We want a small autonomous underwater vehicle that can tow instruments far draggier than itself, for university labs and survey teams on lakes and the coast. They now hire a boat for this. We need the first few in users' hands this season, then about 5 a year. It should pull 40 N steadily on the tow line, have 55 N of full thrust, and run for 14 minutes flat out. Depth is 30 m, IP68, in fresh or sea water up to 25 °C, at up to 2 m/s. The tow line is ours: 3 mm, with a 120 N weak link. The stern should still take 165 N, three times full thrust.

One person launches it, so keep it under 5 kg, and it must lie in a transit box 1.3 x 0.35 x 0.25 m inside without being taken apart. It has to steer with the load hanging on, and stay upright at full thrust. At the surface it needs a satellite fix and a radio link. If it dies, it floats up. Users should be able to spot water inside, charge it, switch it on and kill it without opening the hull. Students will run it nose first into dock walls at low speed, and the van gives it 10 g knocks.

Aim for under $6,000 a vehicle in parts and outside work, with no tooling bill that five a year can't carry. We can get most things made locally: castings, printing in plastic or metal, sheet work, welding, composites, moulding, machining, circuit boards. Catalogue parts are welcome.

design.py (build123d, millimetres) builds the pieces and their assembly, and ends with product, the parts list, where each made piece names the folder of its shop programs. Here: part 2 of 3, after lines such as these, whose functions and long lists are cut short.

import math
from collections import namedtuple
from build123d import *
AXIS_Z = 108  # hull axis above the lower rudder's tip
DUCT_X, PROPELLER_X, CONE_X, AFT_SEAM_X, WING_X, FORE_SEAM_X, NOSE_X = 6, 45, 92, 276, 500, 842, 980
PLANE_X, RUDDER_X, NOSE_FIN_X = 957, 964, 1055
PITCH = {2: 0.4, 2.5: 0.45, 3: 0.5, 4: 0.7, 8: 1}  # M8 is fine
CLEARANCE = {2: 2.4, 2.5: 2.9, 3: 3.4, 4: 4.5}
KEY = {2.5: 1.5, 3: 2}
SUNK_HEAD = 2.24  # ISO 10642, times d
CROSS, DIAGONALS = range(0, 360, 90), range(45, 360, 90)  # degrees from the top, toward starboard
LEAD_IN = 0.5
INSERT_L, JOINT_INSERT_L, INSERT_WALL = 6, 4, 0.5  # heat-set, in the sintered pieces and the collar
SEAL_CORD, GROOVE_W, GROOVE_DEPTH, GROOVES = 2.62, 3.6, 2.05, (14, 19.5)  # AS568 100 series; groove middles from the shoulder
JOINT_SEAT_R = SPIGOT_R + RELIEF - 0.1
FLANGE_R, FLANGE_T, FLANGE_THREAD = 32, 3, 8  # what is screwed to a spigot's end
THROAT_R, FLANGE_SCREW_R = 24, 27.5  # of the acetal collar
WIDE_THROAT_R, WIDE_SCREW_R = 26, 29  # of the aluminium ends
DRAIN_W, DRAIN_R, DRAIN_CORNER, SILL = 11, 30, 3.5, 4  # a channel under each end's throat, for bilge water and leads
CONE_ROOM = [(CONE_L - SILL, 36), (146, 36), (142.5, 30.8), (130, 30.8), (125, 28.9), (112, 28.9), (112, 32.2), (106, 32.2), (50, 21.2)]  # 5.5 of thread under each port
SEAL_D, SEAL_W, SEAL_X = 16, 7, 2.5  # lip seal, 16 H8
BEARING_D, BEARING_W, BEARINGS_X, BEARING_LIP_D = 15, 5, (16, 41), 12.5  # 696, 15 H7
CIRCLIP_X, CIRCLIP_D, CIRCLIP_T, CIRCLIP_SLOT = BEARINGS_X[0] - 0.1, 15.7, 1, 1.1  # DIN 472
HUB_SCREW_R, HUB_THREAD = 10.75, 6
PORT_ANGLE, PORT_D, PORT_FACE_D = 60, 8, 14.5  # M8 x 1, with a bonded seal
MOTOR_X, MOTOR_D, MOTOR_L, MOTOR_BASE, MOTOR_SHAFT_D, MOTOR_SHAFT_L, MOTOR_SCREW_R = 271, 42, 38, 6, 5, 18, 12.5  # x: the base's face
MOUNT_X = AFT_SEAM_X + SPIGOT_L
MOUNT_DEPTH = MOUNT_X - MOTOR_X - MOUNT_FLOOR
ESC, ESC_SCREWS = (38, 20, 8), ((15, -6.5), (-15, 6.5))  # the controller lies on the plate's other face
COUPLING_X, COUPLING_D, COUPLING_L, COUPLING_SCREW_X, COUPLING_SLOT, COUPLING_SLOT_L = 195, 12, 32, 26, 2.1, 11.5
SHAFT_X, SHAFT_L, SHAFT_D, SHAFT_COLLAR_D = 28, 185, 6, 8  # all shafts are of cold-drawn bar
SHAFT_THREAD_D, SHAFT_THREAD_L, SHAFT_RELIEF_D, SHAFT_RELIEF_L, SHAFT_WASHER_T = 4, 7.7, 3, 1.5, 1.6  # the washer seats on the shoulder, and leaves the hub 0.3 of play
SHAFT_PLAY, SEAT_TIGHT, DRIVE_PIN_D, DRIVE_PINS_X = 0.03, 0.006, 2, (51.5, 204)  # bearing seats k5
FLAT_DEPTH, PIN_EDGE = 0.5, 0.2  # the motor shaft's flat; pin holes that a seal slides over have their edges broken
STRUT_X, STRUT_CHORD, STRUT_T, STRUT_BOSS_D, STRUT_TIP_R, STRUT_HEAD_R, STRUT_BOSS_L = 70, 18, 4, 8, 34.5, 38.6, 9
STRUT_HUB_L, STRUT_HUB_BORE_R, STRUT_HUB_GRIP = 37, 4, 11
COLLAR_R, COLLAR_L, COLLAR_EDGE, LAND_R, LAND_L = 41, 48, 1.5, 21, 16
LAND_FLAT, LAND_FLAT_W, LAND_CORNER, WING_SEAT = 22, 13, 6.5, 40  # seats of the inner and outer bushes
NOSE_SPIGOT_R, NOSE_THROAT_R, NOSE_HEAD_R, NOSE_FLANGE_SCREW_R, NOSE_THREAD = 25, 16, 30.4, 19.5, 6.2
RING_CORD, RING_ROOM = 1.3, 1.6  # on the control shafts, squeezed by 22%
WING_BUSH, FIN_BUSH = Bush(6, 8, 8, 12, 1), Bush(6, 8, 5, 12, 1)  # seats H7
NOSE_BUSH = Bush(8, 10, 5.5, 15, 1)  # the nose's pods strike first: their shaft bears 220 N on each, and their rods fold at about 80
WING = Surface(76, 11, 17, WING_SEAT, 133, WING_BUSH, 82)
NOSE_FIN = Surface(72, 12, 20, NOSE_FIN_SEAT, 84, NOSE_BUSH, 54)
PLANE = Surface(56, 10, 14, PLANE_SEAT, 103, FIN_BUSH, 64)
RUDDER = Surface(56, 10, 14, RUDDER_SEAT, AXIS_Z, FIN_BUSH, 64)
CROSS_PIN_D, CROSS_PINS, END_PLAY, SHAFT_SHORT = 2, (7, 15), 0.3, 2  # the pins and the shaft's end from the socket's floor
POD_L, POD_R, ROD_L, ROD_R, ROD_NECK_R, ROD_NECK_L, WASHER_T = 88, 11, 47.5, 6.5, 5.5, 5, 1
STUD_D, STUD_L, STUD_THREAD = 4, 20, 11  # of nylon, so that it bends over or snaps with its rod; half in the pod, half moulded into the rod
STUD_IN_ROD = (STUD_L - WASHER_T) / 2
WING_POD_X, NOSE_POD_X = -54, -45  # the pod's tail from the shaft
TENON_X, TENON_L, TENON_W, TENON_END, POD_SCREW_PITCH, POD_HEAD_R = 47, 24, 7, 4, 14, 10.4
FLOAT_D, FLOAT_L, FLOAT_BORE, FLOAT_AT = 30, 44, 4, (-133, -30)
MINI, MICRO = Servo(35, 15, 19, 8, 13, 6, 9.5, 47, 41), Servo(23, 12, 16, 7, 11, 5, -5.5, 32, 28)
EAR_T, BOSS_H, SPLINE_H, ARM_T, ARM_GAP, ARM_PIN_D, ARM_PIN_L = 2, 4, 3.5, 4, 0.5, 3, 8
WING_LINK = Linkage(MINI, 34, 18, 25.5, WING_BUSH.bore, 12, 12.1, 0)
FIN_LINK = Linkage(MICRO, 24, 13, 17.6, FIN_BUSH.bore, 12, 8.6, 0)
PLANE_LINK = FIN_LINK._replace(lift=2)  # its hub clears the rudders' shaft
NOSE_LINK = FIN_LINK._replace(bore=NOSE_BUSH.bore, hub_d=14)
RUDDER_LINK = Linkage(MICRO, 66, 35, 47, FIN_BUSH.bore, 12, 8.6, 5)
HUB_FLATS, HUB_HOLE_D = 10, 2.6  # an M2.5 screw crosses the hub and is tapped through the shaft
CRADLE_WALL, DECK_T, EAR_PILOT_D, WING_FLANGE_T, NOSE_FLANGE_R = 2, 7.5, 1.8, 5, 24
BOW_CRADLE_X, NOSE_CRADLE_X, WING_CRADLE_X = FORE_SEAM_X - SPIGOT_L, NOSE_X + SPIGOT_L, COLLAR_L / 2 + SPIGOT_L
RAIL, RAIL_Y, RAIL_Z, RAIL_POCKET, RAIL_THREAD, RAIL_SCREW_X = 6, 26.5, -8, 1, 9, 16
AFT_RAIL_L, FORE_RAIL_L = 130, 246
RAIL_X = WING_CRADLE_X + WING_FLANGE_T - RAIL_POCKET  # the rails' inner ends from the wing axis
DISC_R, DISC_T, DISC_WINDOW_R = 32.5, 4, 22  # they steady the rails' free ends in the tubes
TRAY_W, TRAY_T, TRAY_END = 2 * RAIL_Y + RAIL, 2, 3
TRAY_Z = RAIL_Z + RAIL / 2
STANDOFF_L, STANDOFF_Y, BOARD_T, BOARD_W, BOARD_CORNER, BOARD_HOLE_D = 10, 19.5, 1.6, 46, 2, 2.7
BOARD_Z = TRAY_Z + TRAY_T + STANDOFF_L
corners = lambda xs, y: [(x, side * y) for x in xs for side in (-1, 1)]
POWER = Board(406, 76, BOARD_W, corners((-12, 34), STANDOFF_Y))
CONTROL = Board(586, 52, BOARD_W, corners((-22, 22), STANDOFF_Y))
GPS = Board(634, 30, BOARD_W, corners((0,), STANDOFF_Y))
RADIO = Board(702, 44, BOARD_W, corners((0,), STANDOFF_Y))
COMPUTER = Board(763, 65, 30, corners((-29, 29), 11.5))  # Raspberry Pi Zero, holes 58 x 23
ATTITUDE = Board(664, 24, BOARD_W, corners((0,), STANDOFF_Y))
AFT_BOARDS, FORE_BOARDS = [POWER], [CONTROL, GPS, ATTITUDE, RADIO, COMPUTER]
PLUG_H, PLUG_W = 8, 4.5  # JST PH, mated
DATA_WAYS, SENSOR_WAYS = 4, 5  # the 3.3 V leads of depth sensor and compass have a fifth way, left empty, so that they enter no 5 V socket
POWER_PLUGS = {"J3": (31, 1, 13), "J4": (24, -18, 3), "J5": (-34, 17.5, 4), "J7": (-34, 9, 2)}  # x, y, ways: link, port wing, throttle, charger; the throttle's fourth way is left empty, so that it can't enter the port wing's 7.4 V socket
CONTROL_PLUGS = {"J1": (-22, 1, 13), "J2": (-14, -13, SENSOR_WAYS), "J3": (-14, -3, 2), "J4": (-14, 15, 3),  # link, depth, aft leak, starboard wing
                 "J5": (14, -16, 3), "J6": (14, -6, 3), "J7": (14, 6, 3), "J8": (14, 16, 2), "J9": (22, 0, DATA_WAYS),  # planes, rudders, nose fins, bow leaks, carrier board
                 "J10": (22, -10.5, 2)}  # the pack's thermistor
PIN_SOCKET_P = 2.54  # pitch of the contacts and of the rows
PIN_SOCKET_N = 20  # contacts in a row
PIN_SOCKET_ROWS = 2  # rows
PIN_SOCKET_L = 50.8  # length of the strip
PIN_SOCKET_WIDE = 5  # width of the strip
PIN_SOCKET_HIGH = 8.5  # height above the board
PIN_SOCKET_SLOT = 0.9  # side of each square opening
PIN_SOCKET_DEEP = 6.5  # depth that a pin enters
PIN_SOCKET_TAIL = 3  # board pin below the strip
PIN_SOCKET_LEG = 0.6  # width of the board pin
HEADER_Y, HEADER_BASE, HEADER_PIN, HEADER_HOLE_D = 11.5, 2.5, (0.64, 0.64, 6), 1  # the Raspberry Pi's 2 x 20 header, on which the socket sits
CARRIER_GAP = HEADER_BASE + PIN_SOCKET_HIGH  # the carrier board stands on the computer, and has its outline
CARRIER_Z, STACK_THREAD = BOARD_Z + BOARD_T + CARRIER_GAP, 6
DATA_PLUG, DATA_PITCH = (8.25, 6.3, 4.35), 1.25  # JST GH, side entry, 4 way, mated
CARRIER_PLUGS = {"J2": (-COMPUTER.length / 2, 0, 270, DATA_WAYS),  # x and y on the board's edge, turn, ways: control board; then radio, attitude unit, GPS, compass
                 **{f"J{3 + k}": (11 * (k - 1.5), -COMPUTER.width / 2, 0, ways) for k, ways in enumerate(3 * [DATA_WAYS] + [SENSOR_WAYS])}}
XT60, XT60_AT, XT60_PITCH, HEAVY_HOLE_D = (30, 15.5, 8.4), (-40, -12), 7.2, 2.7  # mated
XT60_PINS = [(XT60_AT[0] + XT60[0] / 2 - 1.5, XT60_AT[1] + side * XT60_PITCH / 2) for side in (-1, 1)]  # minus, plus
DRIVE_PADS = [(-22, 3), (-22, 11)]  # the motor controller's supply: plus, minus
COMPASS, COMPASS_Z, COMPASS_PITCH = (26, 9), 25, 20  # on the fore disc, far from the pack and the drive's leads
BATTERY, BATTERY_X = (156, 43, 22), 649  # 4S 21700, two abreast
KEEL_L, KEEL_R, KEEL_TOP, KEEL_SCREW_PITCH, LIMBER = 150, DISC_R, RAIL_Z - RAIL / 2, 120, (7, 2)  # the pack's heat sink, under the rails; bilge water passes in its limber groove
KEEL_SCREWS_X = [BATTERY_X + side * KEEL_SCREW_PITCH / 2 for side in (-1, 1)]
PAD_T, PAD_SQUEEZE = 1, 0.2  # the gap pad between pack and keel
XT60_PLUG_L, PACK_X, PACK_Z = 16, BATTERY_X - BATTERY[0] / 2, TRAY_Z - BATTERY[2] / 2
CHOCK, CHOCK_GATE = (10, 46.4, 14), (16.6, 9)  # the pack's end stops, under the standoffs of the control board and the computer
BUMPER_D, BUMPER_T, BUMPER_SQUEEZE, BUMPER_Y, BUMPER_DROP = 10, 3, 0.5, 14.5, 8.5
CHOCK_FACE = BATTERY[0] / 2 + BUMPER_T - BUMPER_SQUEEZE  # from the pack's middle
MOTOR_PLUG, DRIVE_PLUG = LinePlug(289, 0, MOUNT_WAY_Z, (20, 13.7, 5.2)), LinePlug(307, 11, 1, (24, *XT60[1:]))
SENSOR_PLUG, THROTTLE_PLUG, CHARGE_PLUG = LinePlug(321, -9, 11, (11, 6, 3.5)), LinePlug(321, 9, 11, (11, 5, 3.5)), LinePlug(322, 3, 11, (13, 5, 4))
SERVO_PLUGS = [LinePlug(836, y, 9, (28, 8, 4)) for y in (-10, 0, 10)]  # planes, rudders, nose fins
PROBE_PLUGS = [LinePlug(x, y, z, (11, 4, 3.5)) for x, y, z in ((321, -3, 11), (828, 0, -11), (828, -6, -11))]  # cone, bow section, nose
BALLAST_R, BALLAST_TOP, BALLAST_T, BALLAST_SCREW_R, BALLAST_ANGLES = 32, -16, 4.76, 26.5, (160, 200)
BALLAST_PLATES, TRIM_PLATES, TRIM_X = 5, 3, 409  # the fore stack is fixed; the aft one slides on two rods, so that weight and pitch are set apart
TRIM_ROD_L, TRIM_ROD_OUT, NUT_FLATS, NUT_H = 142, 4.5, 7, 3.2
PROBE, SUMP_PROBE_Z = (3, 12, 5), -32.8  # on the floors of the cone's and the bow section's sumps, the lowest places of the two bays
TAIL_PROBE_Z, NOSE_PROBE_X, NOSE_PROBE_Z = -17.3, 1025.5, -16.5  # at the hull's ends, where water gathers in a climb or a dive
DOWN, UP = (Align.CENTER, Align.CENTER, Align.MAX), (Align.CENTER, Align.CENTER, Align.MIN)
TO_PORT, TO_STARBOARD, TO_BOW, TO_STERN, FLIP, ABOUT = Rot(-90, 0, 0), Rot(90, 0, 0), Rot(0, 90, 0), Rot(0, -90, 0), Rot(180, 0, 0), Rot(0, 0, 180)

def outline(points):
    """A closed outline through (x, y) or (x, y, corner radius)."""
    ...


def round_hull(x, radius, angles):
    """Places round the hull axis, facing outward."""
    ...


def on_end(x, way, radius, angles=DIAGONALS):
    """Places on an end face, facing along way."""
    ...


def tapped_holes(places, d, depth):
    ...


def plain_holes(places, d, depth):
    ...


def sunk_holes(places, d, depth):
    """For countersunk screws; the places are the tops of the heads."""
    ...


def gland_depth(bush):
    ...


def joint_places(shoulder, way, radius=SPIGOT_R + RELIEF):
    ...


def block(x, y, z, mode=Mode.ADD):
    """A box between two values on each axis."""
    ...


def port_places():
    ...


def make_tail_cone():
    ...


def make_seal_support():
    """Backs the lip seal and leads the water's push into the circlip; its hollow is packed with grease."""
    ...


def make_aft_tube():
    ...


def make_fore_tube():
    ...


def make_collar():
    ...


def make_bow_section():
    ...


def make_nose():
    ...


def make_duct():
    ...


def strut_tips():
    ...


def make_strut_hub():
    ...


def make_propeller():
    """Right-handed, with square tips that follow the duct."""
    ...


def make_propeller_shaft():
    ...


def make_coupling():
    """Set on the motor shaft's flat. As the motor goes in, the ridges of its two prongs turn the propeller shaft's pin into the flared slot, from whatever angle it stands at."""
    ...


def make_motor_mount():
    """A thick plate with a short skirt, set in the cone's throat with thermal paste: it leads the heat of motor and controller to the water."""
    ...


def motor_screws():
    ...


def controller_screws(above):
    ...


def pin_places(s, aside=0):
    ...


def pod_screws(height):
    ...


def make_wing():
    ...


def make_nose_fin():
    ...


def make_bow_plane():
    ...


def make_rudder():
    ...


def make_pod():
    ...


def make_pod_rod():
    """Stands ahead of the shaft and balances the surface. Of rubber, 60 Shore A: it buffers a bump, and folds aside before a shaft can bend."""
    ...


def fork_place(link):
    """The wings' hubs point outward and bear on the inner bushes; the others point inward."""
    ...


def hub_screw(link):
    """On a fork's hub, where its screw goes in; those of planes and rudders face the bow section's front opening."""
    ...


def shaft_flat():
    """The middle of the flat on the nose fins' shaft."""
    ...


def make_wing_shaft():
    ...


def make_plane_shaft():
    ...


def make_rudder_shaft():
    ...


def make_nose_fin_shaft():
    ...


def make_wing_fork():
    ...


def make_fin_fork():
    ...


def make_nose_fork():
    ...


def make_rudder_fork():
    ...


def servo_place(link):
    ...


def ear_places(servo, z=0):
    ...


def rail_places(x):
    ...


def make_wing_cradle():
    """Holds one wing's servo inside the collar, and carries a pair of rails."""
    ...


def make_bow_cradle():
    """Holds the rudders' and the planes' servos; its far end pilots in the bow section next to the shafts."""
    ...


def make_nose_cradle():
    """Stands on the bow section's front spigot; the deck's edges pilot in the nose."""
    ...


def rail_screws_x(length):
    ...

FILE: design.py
def rail(length, keel_holes=()):
    with BuildPart() as bar:
        Box(length, RAIL, RAIL, align=(Align.MIN, Align.CENTER, Align.CENTER))
        tapped_holes([TO_STERN, Pos(length, 0, 0) * TO_BOW], 3, RAIL_THREAD)
        plain_holes([Pos(x, 0, RAIL / 2) for x in rail_screws_x(length)], 3, RAIL)
        for place in keel_holes:
            plain_holes([place], CLEARANCE[2.5], RAIL)
    return bar.part


def rail_keel_holes():
    return [Pos(x - FORE_TRAY_X, 0, RAIL / 2) for x in KEEL_SCREWS_X]


def make_aft_rail():
    return rail(AFT_RAIL_L)


def make_fore_rail():
    return rail(FORE_RAIL_L, rail_keel_holes())


def ballast_places(x):
    return on_end(x, 1, BALLAST_SCREW_R, BALLAST_ANGLES)


def compass_screws(x):
    return [Pos(x, side * COMPASS_PITCH / 2, COMPASS_Z) * TO_BOW for side in (-1, 1)]


def make_end_disc():
    with BuildPart() as disc:
        with BuildSketch(Plane.YZ):
            Circle(DISC_R)
            Circle(DISC_WINDOW_R, mode=Mode.SUBTRACT)
        extrude(amount=DISC_T)
        sunk_holes([place * TO_BOW for place in rail_places(DISC_T - 0.1)], 3, DISC_T)
        plain_holes(ballast_places(DISC_T), CLEARANCE[4], DISC_T)
        plain_holes(compass_screws(DISC_T), 2.5, DISC_T)
    return disc.part


AFT_TRAY_X, FORE_TRAY_X = WING_X - RAIL_X - AFT_RAIL_L, WING_X + RAIL_X  # the rails' aft ends; trays lie along +x


def standoffs(boards):
    return [(board.x + x, y) for board in boards for x, y in board.holes]


def tray(start, length, screws, windows):
    with BuildPart() as plate:
        with BuildSketch():
            with Locations((length / 2, 0)):
                RectangleRounded(length - 2 * TRAY_END, TRAY_W, 2)
            with Locations(*corners(rail_screws_x(length), RAIL_Y)):
                Circle(CLEARANCE[3] / 2, mode=Mode.SUBTRACT)
            with Locations(*[(x - start, y) for x, y in screws]):
                Circle(CLEARANCE[2.5] / 2, mode=Mode.SUBTRACT)
            for x, y, long, wide in windows:
                with Locations((x - start, y)):
                    RectangleRounded(long, wide, 4, mode=Mode.SUBTRACT)
        extrude(amount=TRAY_T)
    return plate.part


def make_aft_tray():
    return tray(AFT_TRAY_X, AFT_RAIL_L, standoffs(AFT_BOARDS), [(338, XT60_AT[1], 28, 15), (408, 0, 56, 26)])


def make_fore_tray():
    return tray(FORE_TRAY_X, FORE_RAIL_L, standoffs(FORE_BOARDS) + corners(KEEL_SCREWS_X, RAIL_Y), [(590, 0, 36, 26), (652, 0, 44, 26), (764, 0, 40, 26)])


def chock_holes():
    """The nearest standoffs at each end of the pack, from a stop's face."""
    spots = [(abs(x - BATTERY_X) - CHOCK_FACE, y) for x, y in standoffs([CONTROL, COMPUTER])]
    return [Pos(x, y, 0) for x, y in spots if 0 < x < CHOCK[0]]


def make_battery_stop():
    """Hangs under the tray between the rails; its face is x = 0, and the pack's plug passes the gate."""
    with BuildPart() as chock:
        Box(*CHOCK, align=(Align.MIN, Align.CENTER, Align.MAX))
        block((0, CHOCK[0]), (-CHOCK_GATE[0] / 2, CHOCK_GATE[0] / 2), (-CHOCK[2], CHOCK_GATE[1] - CHOCK[2]), Mode.SUBTRACT)
        fillet(chock.edges().filter_by(Axis.X).group_by(Axis.Z)[1], 1.5)
        plain_holes(chock_holes(), CLEARANCE[2.5], CHOCK[2])
    return chock.part


def round_pack(gap):
    """The pack's section, with a gap all round."""
    with BuildSketch() as section:
        with Locations((0, PACK_Z)):
            SlotOverall(BATTERY[1] + 2 * gap, BATTERY[2] + 2 * gap)
    return section.sketch


def keel_holes():
    return [Pos(x - BATTERY_X, y, KEEL_TOP) for x, y in corners(KEEL_SCREWS_X, RAIL_Y)]


def make_battery_keel():
    """Clamps the pack up against the tray, soaks up its heat and spreads it over the tube's floor; its weight is part of the ballast."""
    gap = PAD_T - PAD_SQUEEZE
    trough = round_pack(gap)
    with BuildPart() as keel:
        with BuildSketch(Plane.YZ):
            Circle(KEEL_R)
            with Locations((0, KEEL_TOP)):
                Rectangle(TRAY_W, KEEL_R, align=(Align.CENTER, Align.MAX), mode=Mode.INTERSECT)
                Rectangle(BATTERY[1] + 2 * gap, KEEL_TOP - PACK_Z, align=(Align.CENTER, Align.MAX), mode=Mode.SUBTRACT)
            add(trough, mode=Mode.SUBTRACT)
            with Locations((0, -KEEL_R)):
                Rectangle(LIMBER[0], 2 * LIMBER[1], mode=Mode.SUBTRACT)
        extrude(amount=KEEL_L / 2, both=True)
        plain_holes(keel_holes(), 2.5, KEEL_R)
    return keel.part


def make_ballast_plate():
    with BuildPart() as plate:
        with BuildSketch(Plane.YZ) as segment:
            Circle(BALLAST_R)
            split(bisect_by=Plane.XZ.offset(-BALLAST_TOP))
            fillet(segment.vertices().group_by(Axis.Y)[-1], 2)
        extrude(amount=BALLAST_T)
        plain_holes(ballast_places(BALLAST_T), CLEARANCE[4], BALLAST_T)
    return plate.part


def bare(board):
    with BuildPart() as pcb:
        with BuildSketch():
            RectangleRounded(board.length, board.width, BOARD_CORNER)
            with Locations(*board.holes):
                Circle(BOARD_HOLE_D / 2, mode=Mode.SUBTRACT)
        extrude(amount=BOARD_T)
    return pcb.part


def make_power_board():
    with BuildPart() as pcb:
        add(bare(POWER))
        plain_holes([Pos(x, y, BOARD_T) for x, y in XT60_PINS + DRIVE_PADS], HEAVY_HOLE_D, BOARD_T)
    return pcb.part


def make_control_board():
    return bare(CONTROL)


def header_pins(z):
    return [Pos(0, HEADER_Y, z) * place for place in GridLocations(PIN_SOCKET_P, PIN_SOCKET_P, PIN_SOCKET_N, PIN_SOCKET_ROWS).local_locations]


def make_carrier_board():
    with BuildPart() as pcb:
        add(bare(COMPUTER))
        plain_holes(header_pins(BOARD_T), HEADER_HOLE_D, BOARD_T)
    return pcb.part


# ---- Bought units
def module(board, parts):
    """A bought board with its larger parts: x, y, length, width, height."""
    with BuildPart() as unit:
        add(bare(board))
        for x, y, *size in parts:
            with Locations((x, y, BOARD_T)):
                Box(*size, align=UP)
    return unit.part


def make_gps_receiver():
    return module(GPS, [(0, 0, 25, 25, 4), (0, 0, 19, 19, 4.2)])


def make_attitude_unit():
    return module(ATTITUDE, [(0, 0, 22, 24, 3)])


def make_radio():
    return module(RADIO, [(-2, 0, 33, 24, 5), (-4, 0, 16, 18, 7.5), (18, 0, 5, 10, 3)])


def make_computer():
    with BuildPart() as computer:
        add(module(COMPUTER, [(-4, 0, 15, 15, 1.5), (14, 1, 12, 12, 1.8), (-24, 0, 11, 12, 1.4), (0, HEADER_Y, PIN_SOCKET_L, PIN_SOCKET_WIDE, HEADER_BASE),
                              (-20, -11.5, 11, 7, 3), (9, -12, 8, 6, 2.6), (21, -12, 8, 6, 2.6)]))
        with Locations(*header_pins(BOARD_T + HEADER_BASE)):
            Box(*HEADER_PIN, align=UP)
    return computer.part


def make_plug(ways):
    with BuildPart() as plug:
        Box(PLUG_W, 2 * ways + 1.9, PLUG_H - 2, align=UP)
        Box(PLUG_W - 1.2, 2 * ways + 0.6, PLUG_H, align=UP)
        with Locations((PLUG_W / 2, 0, PLUG_H - 2)):
            Box(1.2, 2 * ways - 2, 3, align=DOWN, mode=Mode.SUBTRACT)  # the key
    return plug.part


def make_data_plug(ways):
    """The lead leaves at y = 0, toward -y."""
    wider = (ways - DATA_WAYS) * DATA_PITCH
    with BuildPart() as plug:
        Box(DATA_PLUG[0] + wider, *DATA_PLUG[1:], align=(Align.CENTER, Align.MIN, Align.MIN))
        for side in (-1, 1):  # the plug is narrower than its socket, and its latch lies on top
            block((side * (3.2 + wider / 2), side * DATA_PLUG[0]), (0, 2.25), (0, DATA_PLUG[2]), Mode.SUBTRACT)
            block((side * 1.5, side * DATA_PLUG[0]), (0, 2.25), (3.2, DATA_PLUG[2]), Mode.SUBTRACT)
    return plug.part


def make_pin_socket_strip():
    places = [(-k * PIN_SOCKET_P, (n - (PIN_SOCKET_N - 1) / 2) * PIN_SOCKET_P) for k in range(PIN_SOCKET_ROWS) for n in range(PIN_SOCKET_N)]
    with BuildPart() as strip:
        with Locations((-(PIN_SOCKET_ROWS - 1) * PIN_SOCKET_P / 2, 0, PIN_SOCKET_HIGH / 2)):
            Box(PIN_SOCKET_WIDE, PIN_SOCKET_L, PIN_SOCKET_HIGH)
        with BuildSketch(Plane.XY.offset(PIN_SOCKET_HIGH)):
            with Locations(*places):
                Rectangle(PIN_SOCKET_SLOT, PIN_SOCKET_SLOT)
        extrude(amount=-PIN_SOCKET_DEEP, mode=Mode.SUBTRACT)
        with BuildSketch(Plane.XY.offset(PIN_SOCKET_HIGH)):
            with Locations(*places):
                Rectangle(1.5 * PIN_SOCKET_SLOT, 1.5 * PIN_SOCKET_SLOT)
        extrude(amount=-0.3 * PIN_SOCKET_SLOT, taper=45, mode=Mode.SUBTRACT)  # leads the pin in
    return strip.part


def make_pin_socket_contacts():
    places = [(-k * PIN_SOCKET_P, (n - (PIN_SOCKET_N - 1) / 2) * PIN_SOCKET_P, 0) for k in range(PIN_SOCKET_ROWS) for n in range(PIN_SOCKET_N)]
    with BuildPart() as contacts:
        with Locations(*places):
            Box(0.25, PIN_SOCKET_LEG, PIN_SOCKET_TAIL, align=(Align.CENTER, Align.CENTER, Align.MAX))  # the springs inside aren't drawn
    return contacts.part


def make_keyed_plug(size):
    with BuildPart() as plug:
        Box(*size)
        chamfer(plug.edges().filter_by(Axis.X).group_by(Axis.Y)[-1], 0.3 * size[2])  # the key
    return plug.part


def make_pack_plug():
    return make_keyed_plug((XT60_PLUG_L, *XT60[1:]))


def make_motor_controller():
    """Its base is x = 0."""
    with BuildPart() as controller:
        Box(ESC[2], *ESC[:2], align=(Align.MIN, Align.CENTER, Align.CENTER))
        fillet(controller.edges().filter_by(Axis.X), 1.5)
        plain_holes(controller_screws(MOUNT_DEPTH + ESC[2]), CLEARANCE[2.5], ESC[2])
    return controller.part


def make_compass():
    with BuildPart() as compass:
        with BuildSketch(Plane.YZ):
            with Locations((0, COMPASS_Z)):
                RectangleRounded(*COMPASS, BOARD_CORNER)
        extrude(amount=BOARD_T)
        block((BOARD_T, BOARD_T + 1), (-1.5, 1.5), (COMPASS_Z, COMPASS_Z + 3))
        plain_holes(compass_screws(BOARD_T), BOARD_HOLE_D, BOARD_T)
    return compass.part


def make_battery():
    with BuildPart() as pack:
        with BuildSketch(Plane.YZ):
            SlotOverall(*BATTERY[1:])
        extrude(amount=BATTERY[0] / 2, both=True)
        add(Pos(-BATTERY[0] / 2, 0, 0) * make_pack_plug(), mode=Mode.SUBTRACT)  # its socket
    return pack.part


def make_gap_pad():
    """As it lines the keel's trough, before the pack squeezes it."""
    outside, inside = round_pack(PAD_T - PAD_SQUEEZE), round_pack(-PAD_SQUEEZE)
    with BuildPart() as pad:
        extrude(Plane.YZ * outside, KEEL_L / 2, both=True)
        extrude(Plane.YZ * inside, KEEL_L / 2, both=True, mode=Mode.SUBTRACT)
        split(bisect_by=Plane.XY.offset(PACK_Z), keep=Keep.BOTTOM)
    return pad.part


def make_bumper():
    with BuildPart() as bumper:
        Cone(0.42 * BUMPER_D, BUMPER_D / 2, BUMPER_T, align=DOWN)
    return bumper.part


def make_marker_float():
    """A net float of closed cells: it displaces 20 g and weighs 4."""
    half = [(FLOAT_L / 2 - 13, FLOAT_D / 2, 22), (FLOAT_L / 2, 5), (FLOAT_L / 2, FLOAT_BORE / 2)]
    with BuildPart() as marker:
        revolve(outline(half + [(-x, *rest) for x, *rest in half[::-1]]), Axis.X)
    return marker.part


def make_leak_probe():
    with BuildPart() as probe:
        Box(*PROBE, align=(Align.MIN, Align.CENTER, Align.CENTER))
    return probe.part


def make_motor_stator():
    """The base's face is x = 0; the leads leave through it."""
    with BuildPart() as stator:
        with Locations(TO_STERN):
            Cylinder(MOTOR_D / 2, MOTOR_BASE, align=UP)
            Cylinder(8, MOTOR_L - 6, align=UP)
        with BuildSketch(Plane.YZ.offset(-MOTOR_BASE - 3)):  # twelve wound teeth
            with PolarLocations(12, 12):
                Rectangle(10, 3.6)
        extrude(amount=-20)
        plain_holes([TO_BOW], MOTOR_SHAFT_D + 0.1, MOTOR_L)
        plain_holes(on_end(0, 1, MOTOR_SCREW_R), 3, MOTOR_BASE)
    return stator.part


def make_motor_rotor():
    """The shaft leaves by the bell."""
    shaft, r, end = MOTOR_SHAFT_D / 2 - 0.005, MOTOR_D / 2, MOTOR_L + MOTOR_SHAFT_L
    with BuildPart() as rotor:
        revolve(ABOUT * outline([(0, 0), (end, 0), (end, shaft - LEAD_IN), (end - LEAD_IN, shaft), (MOTOR_L, shaft), (MOTOR_L, r - 3), (MOTOR_L - 3, r), (MOTOR_BASE + 1, r),
                                 (MOTOR_BASE + 1, r - 3), (MOTOR_L - 5.8, r - 3), (MOTOR_L - 5.8, shaft), (0, shaft)]), Axis.X)
        block((-end, -MOTOR_L - 6), (-3, 3), (MOTOR_SHAFT_D / 2 - FLAT_DEPTH, 3), Mode.SUBTRACT)
    return rotor.part


def make_servo_case(servo):
    with BuildPart() as case:
        with Locations((servo.mid, 0, -servo.down)):
            Box(servo.length, servo.width, servo.down + servo.up, align=UP)
        with Locations((servo.mid, 0, 0)):
            Box(servo.ears, servo.width, EAR_T, align=UP)
        fillet(case.edges().filter_by(Axis.Z).filter_by(lambda e: e.length > EAR_T + 4), 0.8)
        with Locations((0, 0, servo.up)):
            Cylinder(servo.boss / 2, BOSS_H, align=UP)
        plain_holes([Pos(0, 0, servo.up + BOSS_H)], servo.spline + 0.1, BOSS_H)
        plain_holes(ear_places(servo, EAR_T), 2.4, EAR_T)
    return case.part


def make_servo_output(servo):
    """z = 0 is the top of the spline."""
    with BuildPart() as output:
        Cylinder(servo.spline / 2, SPLINE_H + BOSS_H - 0.05, align=DOWN)  # its 25 teeth, and the arm's, are left plain
        plain_holes([Pos()], 2, 6)
    return output.part


def make_servo_arm(link):
    """z = 0 is the top of the spline."""
    roof = ARM_T + ARM_GAP - SPLINE_H
    with BuildPart() as arm:
        with BuildSketch(Plane.XY.offset(roof)):
            Circle(link.servo.spline / 2 + 2)
            with Locations((link.arm / 2, 0)):
                SlotCenterToCenter(link.arm, 2 * ARM_PIN_D)
        extrude(amount=-ARM_T)
        plain_holes([Pos()], link.servo.spline, ARM_T)
        plain_holes([Pos(0, 0, roof)], 2.2, roof)
        plain_holes([Pos(link.arm, 0, roof)], ARM_PIN_D, ARM_T)  # sold smaller, and drilled out for the pin
    return arm.part


def make_port_fitting(sensor):
    """M8 x 1, with a head that covers its seal; the depth sensor has its gel window in the socket's floor."""
    with BuildPart() as fitting:
        Cylinder(7, 3, align=UP)
        chamfer(fitting.edges().sort_by(Axis.Z)[-1], 0.6)
        Cylinder(PORT_D / 2, 8, align=DOWN)
        hex_socket(3, 4, 4)
        if sensor:
            plain_holes([Pos(0, 0, -1)], 3, 1)
    return fitting.part


def make_charge_socket():
    """M8 x 1, with its sealing cap screwed on."""
    with BuildPart() as socket:
        Cylinder(7, 2, align=UP)
        Cylinder(5.5, 9, align=UP)  # cap and socket are one piece here
        chamfer(socket.edges().sort_by(Axis.Z)[-1], 1.5)
        with Locations((0, -6.5, 0), (0, 6.5, 0)):  # spanner flats
            Box(14, 1, 2, align=UP, mode=Mode.SUBTRACT)
        Cylinder(PORT_D / 2, 8, align=DOWN)
    return socket.part


def make_bonded_lip():
    """Stands 0.15 out of its steel ring on each side, until the fitting is tightened."""
    with BuildPart() as lip:
        revolve(Plane.XZ * outline([(4.35, 0.3), (4.6, -0.15), (4.8, -0.15), (5.3, 0), (5.3, 1), (4.8, 1.15), (4.6, 1.15), (4.35, 0.7)]), Axis.Z)
    return lip.part


def make_lip_seal():
    """6 x 16 x 7; its open side, at +z, faces the water."""
    ring = [(7.65, 0), (8, 0.7), (8, 6.3), (7.65, 7), (6.8, 7), (6.6, 2), (5.1, 2), (5.1, 4), (5.8, 4.6), (5.1, 6.6), (4.6, 6.6), (2.95, 5), (4.4, 2), (4.5, 0)]
    with BuildPart() as seal:
        revolve(Plane.XZ * outline(ring), Axis.Z)
    return seal.part


def make_circlip():
    with BuildPart() as clip:
        with BuildSketch():
            Circle(CIRCLIP_D / 2)
            with Locations((0, -0.4)):
                Circle(CIRCLIP_D / 2 - 1.6, mode=Mode.SUBTRACT)
            with Locations((-3.2, -5.2), (3.2, -5.2)):  # the lugs
                Circle(1.6)
                Circle(0.85, mode=Mode.SUBTRACT)
            Rectangle(3.4, CIRCLIP_D, align=(Align.CENTER, Align.MAX), mode=Mode.SUBTRACT)
        extrude(amount=CIRCLIP_T)
    return clip.part


def make_bush(bush):
    with BuildPart() as part:
        with Locations((0, 0, bush.lip)):
            Cylinder(bush.outside / 2, bush.length, align=DOWN)
            Cylinder(bush.flange / 2, bush.lip, align=DOWN)
            Cylinder(bush.bore / 2, bush.length, align=DOWN, mode=Mode.SUBTRACT)
        chamfer(part.edges().group_by(Axis.Z)[0].sort_by(SortBy.RADIUS)[-1], 0.3)
    return part.part


# ---- Standard parts
def hex_socket(top, key, depth):
    with BuildSketch(Plane.XY.offset(top)) as socket:
        RegularPolygon(key / 2, 6, major_radius=False)
    extrude(socket.sketch, -depth, mode=Mode.SUBTRACT)


def screw(head, d, length, key, top):
    """head: its outline (radius, z) from the axis to the shank."""
    with BuildPart() as part:
        revolve(Plane.XZ * outline([*head, (d / 2, 0.1 * d - length), (0.4 * d, -length), (0, -length)]), Axis.Z)
        hex_socket(top, key, 0.4 * d)
    return part.part


def make_sunk_screw(d, length):
    return screw([(0, 0), (SUNK_HEAD * d / 2, 0), (d / 2, -(SUNK_HEAD - 1) * d / 2)], d, length, KEY[d], 0)


def make_button_screw(d, length):
    return screw([(0, 0.55 * d), (0.65 * d, 0.55 * d, 0.4 * d), (0.94 * d, 0.08 * d), (0.94 * d, 0), (d / 2, 0)], d, length, KEY[d], 0.55 * d)


def make_cap_screw(d, head, key, length):
    return screw([(0, d), (head / 2, d, 0.2), (head / 2, 0), (d / 2, 0)], d, length, key, d)


def make_set_screw(length):
    return screw([(0, 0), (1.5, 0)], 3, length, 1.5, 0)


def make_stud(length):
    with BuildPart() as stud:
        Cylinder(STUD_D / 2, length, align=DOWN)
        chamfer(stud.edges().sort_by(Axis.Z)[0], 0.45)
    return stud.part


def make_ear_screw():
    with BuildPart() as part:
        revolve(Plane.XZ * outline([(0, 1.8), (2.1, 1.8, 0.9), (2.1, 0), (1.1, 0), (1.1, -7.7), (0.2, -9.5), (0, -9.5)]), Axis.Z)
        with Locations((0, 0, 1.8), Pos(0, 0, 1.8) * Rot(0, 0, 90)):
            Box(2.2, 0.5, 1, align=DOWN, mode=Mode.SUBTRACT)
    return part.part


def make_pin(d, length):
    with BuildPart() as pin:
        Cylinder(d / 2, length, align=UP)
        chamfer(pin.edges().filter_by(GeomType.CIRCLE), 0.1 * d)
    return pin.part


def make_spring_pin(d, length):
    with BuildPart() as pin:
        Cylinder(d / 2, length)
        Cylinder(0.3 * d, length, mode=Mode.SUBTRACT)
        Box(d, 0.15, length, align=(Align.MIN, Align.CENTER, Align.CENTER), mode=Mode.SUBTRACT)
    return pin.part


def make_ring(bore, outside, height):
    with BuildPart() as ring:
        Cylinder(outside / 2, height, align=UP)
        Cylinder(bore / 2, height, align=UP, mode=Mode.SUBTRACT)
    return ring.part


def make_insert(d, length=INSERT_L):
    with BuildPart() as insert:
        Cylinder(d / 2 + INSERT_WALL, length, align=DOWN)
        plain_holes([Pos()], d, length)
    return insert.part


def make_o_ring(bore, cord):
    with BuildPart() as ring:
        Torus((bore + cord) / 2, cord / 2)
    return ring.part


def make_hexagon(d, flats, height, collar=0):
    """A standoff or a nut; with a collar, a nylon-insert nut."""
    with BuildPart() as part:
        with BuildSketch():
            RegularPolygon(flats / 2, 6, major_radius=False)
        extrude(amount=height)
        Cylinder(flats / 2 - 0.4, height + collar, align=UP)
        Cylinder(d / 2, height + collar, align=UP, mode=Mode.SUBTRACT)
    return part.part


def make_stacking_standoff():
    """M2.5, male below and female above."""
    with BuildPart() as part:
        with BuildSketch():
            RegularPolygon(2.5, 6, major_radius=False)
        extrude(amount=CARRIER_GAP)
        Cylinder(2.5 / 2, STACK_THREAD, align=DOWN)
        plain_holes([Pos(0, 0, CARRIER_GAP)], 2.5, STACK_THREAD)
    return part.part


# ---- Places in the vehicle
def at(x, y=0, z=0):
    return Pos(x, y, AXIS_Z + z)


def each(outer, inner):
    return [a * b for a in outer for b in inner]


Channel = namedtuple("Channel", "name frame link")

CHANNELS = [Channel("port wing", at(WING_X) * TO_PORT, WING_LINK), Channel("starboard wing", at(WING_X) * ABOUT * TO_PORT, WING_LINK),
            Channel("bow planes", at(PLANE_X) * TO_PORT, PLANE_LINK), Channel("nose fins", at(NOSE_FIN_X) * TO_PORT, NOSE_LINK), Channel("rudders", at(RUDDER_X), RUDDER_LINK)]
SERVOS = [c.frame * servo_place(c.link) for c in CHANNELS]
SPLINES = [place * Pos(0, 0, c.link.servo.up + BOSS_H + SPLINE_H) for c, place in zip(CHANNELS, SERVOS)]
ARM_SCREWS = [place * Pos(0, 0, ARM_T + ARM_GAP - SPLINE_H) for place in SPLINES]
ARM_PINS = [place * Pos(c.link.arm, 0, -ARM_PIN_L) for c, place in zip(CHANNELS, ARM_SCREWS)]
EAR_SCREWS = [place * ear for c, place in zip(CHANNELS, SERVOS) for ear in ear_places(c.link.servo, EAR_T)]
FORKS = [c.frame * fork_place(c.link) for c in CHANNELS]
FORK_SCREWS = [place * hub_screw(c.link) for c, place in zip(CHANNELS, FORKS)]

WINGS, PLANES, NOSE_FINS = (each([at(x)], [TO_PORT, TO_STARBOARD]) for x in (WING_X, PLANE_X, NOSE_FIN_X))
RUDDERS = [at(RUDDER_X), at(RUDDER_X) * FLIP]
FINS = [(place, s) for places, s in ((PLANES, PLANE), (RUDDERS, RUDDER)) for place in places]
FIN_BUSHES, NOSE_BUSHES = [place * Pos(0, 0, s.seat) for place, s in FINS], each(NOSE_FINS, [Pos(0, 0, NOSE_FIN.seat)])
FIN_RINGS, NOSE_FIN_RINGS = (each(places, [Pos(0, 0, k * RING_ROOM - gland_depth(bush)) for k in (0.5, 1.5)]) for places, bush in ((FIN_BUSHES, FIN_BUSH), (NOSE_BUSHES, NOSE_BUSH)))
BLADE_PINS = [place * pin for place, s in [(wing, WING) for wing in WINGS] + FINS for pin in pin_places(s)]
NOSE_PINS = each(NOSE_FINS, pin_places(NOSE_FIN))
WING_BUSHES = each(WINGS, [Pos(0, 0, LAND_FLAT) * FLIP, Pos(0, 0, WING_SEAT)])
WING_RINGS = each(WINGS, [Pos(0, 0, (LAND_FLAT + WING_SEAT) / 2 + k * RING_ROOM) for k in (-0.5, 0.5)])
PODS = each(WINGS, [Pos(WING_POD_X, 0, WING.tip)]) + each(NOSE_FINS, [Pos(NOSE_POD_X, 0, NOSE_FIN.tip)])
POD_SCREWS, POD_INSERTS = each(PODS, pod_screws(POD_HEAD_R)), each(PODS, pod_screws(-TENON_END))
POD_STUDS = each(PODS, [Pos(POD_L + WASHER_T + STUD_IN_ROD, 0, 0) * TO_BOW])

SPIGOTS = [(AFT_SEAM_X, 1), (WING_X - COLLAR_L / 2, -1), (WING_X + COLLAR_L / 2, 1), (FORE_SEAM_X, -1)]
HULL_RINGS = [at(x + way * g) * TO_BOW for x, way in SPIGOTS for g in GROOVES]
JOINT_SCREWS = [at(x) * place for x, way in SPIGOTS for place in joint_places(0, way, JOINT_SEAT_R)]
JOINT_INSERTS = JOINT_SCREWS[6:18]
NOSE_SCREWS = each([at(NOSE_X)], joint_places(0, 1, NOSE_HEAD_R))
DUCT_SCREWS, STRUT_INSERTS = each([at(STRUT_X)], round_hull(0, STRUT_HEAD_R, CROSS)), each([at(CONE_X)], strut_tips())
HUB_SCREWS = each([at(CONE_X)], on_end(-STRUT_HUB_GRIP, -1, HUB_SCREW_R))
MOTOR_SCREWS, CONTROLLER_SCREWS = each([at(MOUNT_X)], motor_screws()), each([at(MOUNT_X)], controller_screws(ESC[2]))
FLANGE_SCREWS = each([at(MOUNT_X), at(BOW_CRADLE_X) * ABOUT], on_end(FLANGE_T, 1, WIDE_SCREW_R))
NOSE_CRADLE_SCREWS = each([at(NOSE_CRADLE_X)], on_end(FLANGE_T, 1, NOSE_FLANGE_SCREW_R))
PORT_SEALS = each([at(CONE_X)], port_places())
BEARINGS = [at(CONE_X + x) * TO_BOW for x in BEARINGS_X]
PROPELLER_SEAT = at(SHAFT_X + SHAFT_THREAD_L) * TO_STERN

WING_CRADLES = each([at(WING_X), at(WING_X) * ABOUT], [Pos(-WING_CRADLE_X, 0, 0)])
CRADLE_SCREWS = each(WING_CRADLES, on_end(-WING_FLANGE_T, -1, FLANGE_SCREW_R))
BAYS = [at(WING_X - RAIL_X) * ABOUT, at(WING_X + RAIL_X)]
DISCS = [bay * Pos(length, 0, 0) for bay, length in zip(BAYS, (AFT_RAIL_L, FORE_RAIL_L))]
RAIL_SCREWS = each(WING_CRADLES, [place * TO_BOW for place in rail_places(-0.1)]) + each(DISCS, [place * TO_BOW for place in rail_places(DISC_T - 0.1)])
TRAY_SCREWS = [at(start + x, y, TRAY_Z + TRAY_T) for start, length in ((AFT_TRAY_X, AFT_RAIL_L), (FORE_TRAY_X, FORE_RAIL_L)) for x, y in corners(rail_screws_x(length), RAIL_Y)]
STANDOFFS = [at(x, y, TRAY_Z + TRAY_T) for x, y in standoffs(AFT_BOARDS + FORE_BOARDS)]
CHOCKS = [at(BATTERY_X, 0, TRAY_Z) * turn * Pos(CHOCK_FACE, 0, 0) for turn in (ABOUT, Pos())]
BUMPERS = each(CHOCKS, [Pos(0, side * BUMPER_Y, -BUMPER_DROP) * TO_BOW for side in (-1, 1)])
OVER_CHOCK = [CHOCK_FACE < abs(place.position.X - BATTERY_X) < CHOCK_FACE + CHOCK[0] for place in STANDOFFS]
STANDOFF_SCREWS = [place * Pos(0, 0, -TRAY_T) * FLIP for place, over in zip(STANDOFFS, OVER_CHOCK) if not over]
CHOCK_SCREWS = [place * Pos(0, 0, -TRAY_T - CHOCK[2]) * FLIP for place, over in zip(STANDOFFS, OVER_CHOCK) if over]
ON_BOARDS = each(STANDOFFS, [Pos(0, 0, STANDOFF_L + BOARD_T)])  # the last four are the computer's
HEADER_SOCKET = at(COMPUTER.x, HEADER_Y, CARRIER_Z) * FLIP * Rot(0, 0, 90) * Pos(PIN_SOCKET_P / 2, 0, 0)
BOARD_SCREWS = ON_BOARDS[:-4] + each(ON_BOARDS[-4:], [Pos(0, 0, CARRIER_GAP + BOARD_T)]) + each(DISCS[1:], compass_screws(DISC_T + BOARD_T))
BALLAST_END = at(FORE_TRAY_X + FORE_RAIL_L)
BALLAST_SCREWS = each([BALLAST_END], ballast_places(DISC_T))
BALLAST = [BALLAST_END * Pos(-(k + 1) * BALLAST_T, 0, 0) for k in range(BALLAST_PLATES)] + [at(TRIM_X + k * BALLAST_T) for k in range(TRIM_PLATES)]
TRIM_RODS = each(DISCS[:1], ballast_places(DISC_T + TRIM_ROD_OUT))
TRIM_NUTS = [at(x) * place for x in (AFT_TRAY_X - DISC_T - NUT_H, AFT_TRAY_X, TRIM_X - NUT_H, TRIM_X + TRIM_PLATES * BALLAST_T) for place in ballast_places(0)]
PROBES = [at(AFT_SEAM_X - SILL, 0, SUMP_PROBE_Z) * ABOUT, at(FORE_SEAM_X + SILL, 0, SUMP_PROBE_Z), at(NOSE_PROBE_X, 0, NOSE_PROBE_Z) * Rot(0, 0, 90), at(CONE_X + CONE_ROOM[-1][0], 0, TAIL_PROBE_Z)]
PLUGS = [(name, at(board.x + x, y, BOARD_Z + BOARD_T), ways) for name, board, plugs in (("Power board-1", POWER, POWER_PLUGS), ("Control board-1", CONTROL, CONTROL_PLUGS)) for x, y, ways in plugs.values()]


def plugs_of(ways):
    return [place for _, place, n in PLUGS if n == ways]


def carrier_plugs_of(ways):
    return [at(COMPUTER.x + x, y, CARRIER_Z + BOARD_T) * Rot(0, 0, turn) for x, y, turn, n in CARRIER_PLUGS.values() if n == ways]


def copies(shape, places):
    return [place * shape for place in places]


if __name__ == "__main__":
    assembly = Compound(children=[
        at(CONE_X) * make_tail_cone(),  # Tail cone-1
        at(AFT_SEAM_X) * make_aft_tube(),  # Aft tube-1
        at(WING_X) * make_collar(),  # Collar-1
        at(WING_X + COLLAR_L / 2) * make_fore_tube(),  # Fore tube-1
        at(FORE_SEAM_X) * make_bow_section(),  # Bow section-1
        at(NOSE_X) * make_nose(),  # Nose-1
        *copies(make_o_ring(63.17, SEAL_CORD), HULL_RINGS),  # Hull O-ring
        *copies(make_o_ring(45.69, SEAL_CORD), [at(NOSE_X + g) * TO_BOW for g in GROOVES]),  # Nose O-ring
        *copies(make_cap_screw(3, 5.5, 2.5, 5), JOINT_SCREWS),  # Joint screw
        *copies(make_insert(3, JOINT_INSERT_L), JOINT_INSERTS),  # Joint insert
        *copies(make_sunk_screw(3, 10), NOSE_SCREWS),  # Nose screw
        *copies(make_ring(10.61, 14, 1), PORT_SEALS),  # Bonded seal ring
        *copies(make_bonded_lip(), PORT_SEALS),  # Bonded seal lip
        PORT_SEALS[0] * Pos(0, 0, 1) * make_port_fitting(False),  # Vacuum plug-1
        PORT_SEALS[1] * Pos(0, 0, 1) * make_port_fitting(True),  # Depth sensor-1
        PORT_SEALS[2] * Pos(0, 0, 1) * make_charge_socket(),  # Charge socket-1
        at(DUCT_X) * make_duct(),  # Duct-1
        at(CONE_X) * make_strut_hub(),  # Strut hub-1
        *copies(make_insert(3), STRUT_INSERTS),  # Strut insert
        *copies(make_sunk_screw(3, 10), DUCT_SCREWS),  # Duct screw
        *copies(make_cap_screw(2.5, 4.5, 2, 16), HUB_SCREWS),  # Hub screw
        at(PROPELLER_X) * make_propeller(),  # Propeller-1
        PROPELLER_SEAT * make_ring(4.3, 12, SHAFT_WASHER_T),  # Propeller washer-1
        PROPELLER_SEAT * Pos(0, 0, SHAFT_WASHER_T) * make_hexagon(4, NUT_FLATS, NUT_H, 1.8),  # Propeller nut-1
        at(SHAFT_X) * make_propeller_shaft(),  # Propeller shaft-1
        at(DRIVE_PINS_X[0], 0, -8) * make_pin(DRIVE_PIN_D, 16),  # Propeller pin-1
        at(DRIVE_PINS_X[1], 0, -5) * make_pin(DRIVE_PIN_D, 10),  # Coupling pin-1
        *copies(make_ring(SHAFT_D, 8.9, BEARING_W), BEARINGS),  # Bearing inner ring
        *copies(make_ring(9, BEARING_D, BEARING_W), BEARINGS),  # Bearing outer ring
        at(CONE_X + CIRCLIP_X - CIRCLIP_T) * TO_BOW * make_circlip(),  # Circlip-1
        at(CONE_X + SEAL_X + SEAL_W) * TO_STERN * make_lip_seal(),  # Lip seal-1
        at(CONE_X + SEAL_X + SEAL_W) * make_seal_support(),  # Seal support-1
        at(COUPLING_X) * make_coupling(),  # Coupling-1
        at(MOUNT_X) * make_motor_mount(),  # Motor mount-1
        at(MOTOR_X) * make_motor_stator(),  # Motor stator-1
        at(MOTOR_X) * make_motor_rotor(),  # Motor rotor-1
        *copies(make_sunk_screw(3, 10), MOTOR_SCREWS),  # Motor screw
        at(MOUNT_X - MOUNT_DEPTH) * make_motor_controller(),  # Motor controller-1
        *copies(make_button_screw(2.5, 12), CONTROLLER_SCREWS),  # Controller screw
        *copies(make_button_screw(3, 8), FLANGE_SCREWS),  # Flange screw
        *copies(make_wing(), WINGS),  # Wing
        *copies(make_bow_plane(), PLANES),  # Bow plane
        *copies(make_rudder(), RUDDERS),  # Rudder
        *copies(make_nose_fin(), NOSE_FINS),  # Nose fin
        *copies(make_pod(), PODS),  # Pod
        *copies(make_ring(4.3, 12, WASHER_T), each(PODS, [Pos(POD_L, 0, 0) * TO_BOW])),  # Pod washer
        *copies(make_stud(STUD_L), POD_STUDS),  # Pod stud
        *copies(make_pod_rod(), each(PODS, [Pos(POD_L + WASHER_T, 0, 0)])),  # Pod rod
        *copies(make_insert(2.5), POD_INSERTS),  # Pod insert
        *copies(make_sunk_screw(2.5, 20), POD_SCREWS),  # Pod screw
        *copies(make_wing_shaft(), [c.frame for c in CHANNELS[:2]]),  # Wing shaft
        CHANNELS[2].frame * make_plane_shaft(),  # Plane shaft-1
        CHANNELS[3].frame * make_nose_fin_shaft(),  # Nose fin shaft-1
        CHANNELS[4].frame * make_rudder_shaft(),  # Rudder shaft-1
        *copies(make_spring_pin(CROSS_PIN_D, 10), BLADE_PINS),  # Blade pin
        *copies(make_spring_pin(CROSS_PIN_D, NOSE_FIN.thick), NOSE_PINS),  # Nose pin
        *copies(make_bush(WING_BUSH), WING_BUSHES),  # Wing bush
        *copies(make_bush(FIN_BUSH), FIN_BUSHES),  # Fin bush
        *copies(make_bush(NOSE_BUSH), NOSE_BUSHES),  # Nose bush
        *copies(make_o_ring(5.8, RING_CORD), WING_RINGS),  # Wing O-ring
        *copies(make_o_ring(5.8, RING_CORD), FIN_RINGS),  # Fin O-ring
        *copies(make_o_ring(7.8, RING_CORD), NOSE_FIN_RINGS),  # Nose fin O-ring
        *copies(make_wing_fork(), FORKS[:2]),  # Wing fork
        FORKS[2] * make_fin_fork(),  # Fin fork-1
        FORKS[3] * make_nose_fork(),  # Nose fork-1
        FORKS[4] * make_rudder_fork(),  # Rudder fork-1
        *copies(make_cap_screw(2.5, 4.5, 2, HUB_FLATS), FORK_SCREWS[:3] + FORK_SCREWS[4:]),  # Fork screw
        CHANNELS[3].frame * shaft_flat() * Pos(0, 0, 5) * make_set_screw(5),  # Fork set screw-1
        at(COUPLING_X + COUPLING_SCREW_X, 0, MOTOR_SHAFT_D / 2 - FLAT_DEPTH + 4) * make_set_screw(4),  # Set screw-1
        *copies(make_servo_case(MINI), SERVOS[:2]),  # Wing servo
        *copies(make_servo_case(MICRO), SERVOS[2:]),  # Fin servo
        *copies(make_servo_output(MINI), SPLINES[:2]),  # Wing servo output
        *copies(make_servo_output(MICRO), SPLINES[2:]),  # Fin servo output
        *copies(make_servo_arm(WING_LINK), SPLINES[:2]),  # Wing arm
        *copies(make_servo_arm(FIN_LINK), SPLINES[2:4]),  # Fin arm
        SPLINES[4] * make_servo_arm(RUDDER_LINK),  # Rudder arm-1
        *copies(make_cap_screw(2, 3.8, 1.5, 5), ARM_SCREWS),  # Arm screw
        *copies(make_pin(ARM_PIN_D, ARM_PIN_L), ARM_PINS),  # Arm pin
        *copies(make_ear_screw(), EAR_SCREWS),  # Ear screw
        *copies(make_wing_cradle(), WING_CRADLES),  # Wing cradle
        at(BOW_CRADLE_X) * make_bow_cradle(),  # Bow cradle-1
        at(NOSE_CRADLE_X) * make_nose_cradle(),  # Nose cradle-1
        *copies(make_button_screw(3, 12), CRADLE_SCREWS),  # Cradle screw
        *copies(make_button_screw(2.5, 8), NOSE_CRADLE_SCREWS),  # Nose cradle screw
        *copies(make_aft_rail(), each(BAYS[:1], rail_places(0))),  # Aft rail
        *copies(make_fore_rail(), each(BAYS[1:], rail_places(0))),  # Fore rail
        *copies(make_end_disc(), DISCS),  # End disc
        *copies(make_sunk_screw(3, 10), RAIL_SCREWS),  # Rail screw
        at(AFT_TRAY_X, 0, TRAY_Z) * make_aft_tray(),  # Aft tray-1
        at(FORE_TRAY_X, 0, TRAY_Z) * make_fore_tray(),  # Fore tray-1
        *copies(make_button_screw(3, 8), TRAY_SCREWS),  # Tray screw
        *copies(make_hexagon(2.5, 5, STANDOFF_L), STANDOFFS),  # Standoff
        *copies(make_button_screw(2.5, 6), STANDOFF_SCREWS),  # Standoff screw
        *copies(make_button_screw(2.5, 6), BOARD_SCREWS),  # Board screw
        at(POWER.x, 0, BOARD_Z) * make_power_board(),  # Power board-1
        at(CONTROL.x, 0, BOARD_Z) * make_control_board(),  # Control board-1
        at(GPS.x, 0, BOARD_Z) * make_gps_receiver(),  # GPS receiver-1
        at(ATTITUDE.x, 0, BOARD_Z) * make_attitude_unit(),  # Attitude unit-1
        at(RADIO.x, 0, BOARD_Z) * make_radio(),  # Radio-1
        at(COMPUTER.x, 0, BOARD_Z) * make_computer(),  # Computer-1
        *copies(make_stacking_standoff(), ON_BOARDS[-4:]),  # Carrier standoff
        at(COMPUTER.x, 0, CARRIER_Z) * make_carrier_board(),  # Carrier board-1
        HEADER_SOCKET * make_pin_socket_strip(),  # Header socket-1
        HEADER_SOCKET * make_pin_socket_contacts(),  # Header contacts-1
        *copies(make_data_plug(DATA_WAYS), carrier_plugs_of(DATA_WAYS)),  # Data plug
        *copies(make_data_plug(SENSOR_WAYS), carrier_plugs_of(SENSOR_WAYS)),  # Compass plug
        DISCS[1] * Pos(DISC_T, 0, 0) * make_compass(),  # Compass-1
        *copies(make_plug(2), plugs_of(2)),  # Plug 2 way
        *copies(make_plug(3), plugs_of(3)),  # Plug 3 way
        *copies(make_plug(4), plugs_of(4)),  # Plug 4 way
        *copies(make_plug(5), plugs_of(5)),  # Plug 5 way
        *copies(make_plug(13), plugs_of(13)),  # Plug 13 way
        at(POWER.x + XT60_AT[0], XT60_AT[1], BOARD_Z + BOARD_T + XT60[2] / 2) * make_keyed_plug(XT60),  # Battery plug-1
        at(PACK_X, 0, PACK_Z) * make_pack_plug(),  # Pack plug-1
        at(*MOTOR_PLUG[:3]) * make_keyed_plug(MOTOR_PLUG.size),  # Motor plug-1
        at(*SENSOR_PLUG[:3]) * make_keyed_plug(SENSOR_PLUG.size),  # Sensor plug-1
        at(*DRIVE_PLUG[:3]) * make_keyed_plug(DRIVE_PLUG.size),  # Drive plug-1
        at(*THROTTLE_PLUG[:3]) * make_keyed_plug(THROTTLE_PLUG.size),  # Throttle plug-1
        at(*CHARGE_PLUG[:3]) * make_keyed_plug(CHARGE_PLUG.size),  # Charge plug-1
        *copies(make_keyed_plug(SERVO_PLUGS[0].size), [at(*plug[:3]) for plug in SERVO_PLUGS]),  # Servo plug
        *copies(make_keyed_plug(PROBE_PLUGS[0].size), [at(*plug[:3]) for plug in PROBE_PLUGS]),  # Probe plug
        at(BATTERY_X, 0, PACK_Z) * make_battery(),  # Battery-1
        at(BATTERY_X) * make_battery_keel(),  # Battery keel-1
        at(BATTERY_X) * make_gap_pad(),  # Gap pad-1
        *copies(make_button_screw(2.5, 12), [at(x, y, TRAY_Z + TRAY_T) for x, y in corners(KEEL_SCREWS_X, RAIL_Y)]),  # Keel screw
        *copies(make_battery_stop(), CHOCKS),  # Battery stop
        *copies(make_bumper(), BUMPERS),  # Battery bumper
        *copies(make_button_screw(2.5, 20), CHOCK_SCREWS),  # Stop screw
        *copies(make_ballast_plate(), BALLAST),  # Ballast plate
        *copies(make_cap_screw(4, 7, 3, 45), BALLAST_SCREWS),  # Ballast screw
        *copies(make_hexagon(4, NUT_FLATS, NUT_H, 1.8), each(BALLAST_SCREWS, [Pos(0, 0, -DISC_T - BALLAST_PLATES * BALLAST_T) * FLIP])),  # Ballast nut
        *copies(make_stud(TRIM_ROD_L), TRIM_RODS),  # Trim rod
        *copies(make_hexagon(4, NUT_FLATS, NUT_H), TRIM_NUTS),  # Trim nut
        *copies(make_leak_probe(), PROBES),  # Leak probe
        at(*FLOAT_AT) * Rot(0, 0, 90) * make_marker_float(),  # Marker float-1
    ])

    def named(piece, *numbers):
        return [f"{piece}-{n}" for n in numbers]

    def run(piece, first, last):
        return named(piece, *range(first, last + 1))

    def made(name, material, finish, **more):
        return {name: {"folder": name.lower().replace(" ", "_"), "material": material, "finish": finish, **more}}

    def bought(name, what, material, finish, grams, **more):
        return {name: {"bought": what, "material": material, "finish": finish, "grams": grams, **more}}

    def thread(d, place, start, end, male=False):
        return {"male": male, "d": d, "pitch": PITCH[d], "from": list((place * Pos(0, 0, start)).position), "to": list((place * Pos(0, 0, end)).position)}

    def put(names, way=(0, 0, 1), travel=40):
        return {"put": [names] if isinstance(names, str) else names, "from": list(way), "travel": travel}

    def along(place):
        return [round(v, 6) for v in place.z_axis.direction]

    def one_by_one(piece, places, first, last, travel=25):
        """Each copy comes along its own axis."""
        return [put(f"{piece}-{n}", along(places[n - 1]), travel) for n in range(first, last + 1)]

    def group(name, *steps):
        return {"group": name, "steps": list(steps)}

    def cable(d, finish, *points):
        """Through (x, y, z) from the hull axis; a fourth entry fixes the direction there."""
        spots = [Vector(p[0], p[1], AXIS_Z + p[2]) for p in points]
        legs = [(b - a).normalized() for a, b in zip(spots, spots[1:])]
        ways = [Vector(p[3]) if len(p) > 3 else a + b for p, a, b in zip(points, legs[:1] + legs, legs + legs[-1:])]
        return {"d": d, "finish": finish, "through": [["hull", list(spot), list(way.normalized())] for spot, way in zip(spots, ways)]}

    def lead(colours, step, *points):
        """Cores of 1 mm that lie side by side, one step apart."""
        shifts = [Vector(step) * (k - (len(colours) - 1) / 2) for k in range(len(colours))]
        return [cable(1, f"{colour} rubber", *[(*(Vector(p[:3]) + shift), *p[3:]) for p in points]) for colour, shift in zip(colours, shifts)]

    SERVO_CORES, DATA_CORES, PROBE_CORES, ABREAST = ("brown", "red", "orange"), ("red", "black", "white", "green"), ("black", "white"), (0, 1, 0)
    FORE, AFT, RISE, FALL = (1, 0, 0), (-1, 0, 0), (0, 0, 1), (0, 0, -1)
    THROTTLE_CORES, CHARGE_CORES = ("black", "white", "green"), ("black", "red")
    TOP_Z, UNDER_Z, ARCH, FOLD, ESC_FACE = BOARD_Z + BOARD_T, -11, 5, 6.5, MOUNT_X - MOUNT_DEPTH + ESC[2]
    LANE_Z, BOW_FOLD, DISC_X = 16, 45, FORE_TRAY_X + FORE_RAIL_L  # the bow's leads run along the boards at this height

    def bend(start, way, across):
        """Half a turn, from start along way."""
        a, way, across = Vector(start), Vector(way), Vector(across)
        return [(*a, tuple(way)), (*(a + across / 2 + way * across.length / 2), tuple(across)), (*(a + across), tuple(-way))]

    def fold(start, way, length, rise=FOLD):
        """A lead's slack, laid back over itself and on again."""
        back = -Vector(way)
        return bend(start, way, (0, 0, rise)) + bend(Vector(start) + back * length + Vector(0, 0, rise), back, (0, 0, rise))

    def to_bow(socket, y):
        """From the control board along the tube to the fold beside the computer, and on to the fore disc."""
        start = [*out_of(CONTROL, CONTROL_PLUGS[socket], FORE), (640, y, LANE_Z, FORE)]
        return start + fold((COMPUTER.x + BOW_FOLD / 2 - 3, y, LANE_Z), FORE, BOW_FOLD, -FOLD) + [(COMPUTER.x + 20, y, LANE_Z - 2 * FOLD, FORE)]

    def from_carrier(socket, way, *points):
        """A lead leaves a plug at the carrier board's starboard edge and turns along way; its cores then lie side by side."""
        x, y, _, ways = CARRIER_PLUGS[socket]
        x, z, cores = COMPUTER.x + x - (ways - DATA_WAYS) * DATA_PITCH / 2, CARRIER_Z + BOARD_T + 2, []
        for k, colour in enumerate(DATA_CORES if way == AFT else DATA_CORES[::-1]):  # red on contact 1, the aftmost
            turn = [(x + way[0] * (1.5 - k) * DATA_PITCH, y, z, (0, -1, 0)), (x + way[0] * 5.5, y - 3.5 - k, z - 0.5, (way[0], 0, -0.2))]
            cores.append(cable(1, f"{colour} rubber", *turn, *[(p[0], p[1] + 1.5 - k, *p[2:]) for p in points]))
        return cores

    def plug_end(plug, end, way, offset=0):
        return plug.x + end[0] * plug.size[0] / 2, plug.y + offset, plug.z, way

    def into(board, plug, way, offset=0):
        """The arch of a lead that arrives along way and drops into a plug."""
        x, y, z = board.x + plug[0], plug[1] + offset, TOP_Z + PLUG_H
        return [(x - ARCH * way[0], y - ARCH * way[1], z + ARCH, way), (x, y, z, FALL)]

    def out_of(board, plug, way, offset=0):
        (*over, _), (*end, _) = into(board, plug, tuple(-v for v in way), offset)
        return [(*end, RISE), (*over, way)]

    def servo_lead(k, way):
        servo = CHANNELS[k].link.servo
        x, y, z = (SERVOS[k] * Pos(servo.mid - servo.length / 2, 3.5, 4 - servo.down)).position
        return x, y, z - AXIS_Z, way

    def round_axis(x, r, angle):
        return x, -r * math.sin(math.radians(angle)), r * math.cos(math.radians(angle))
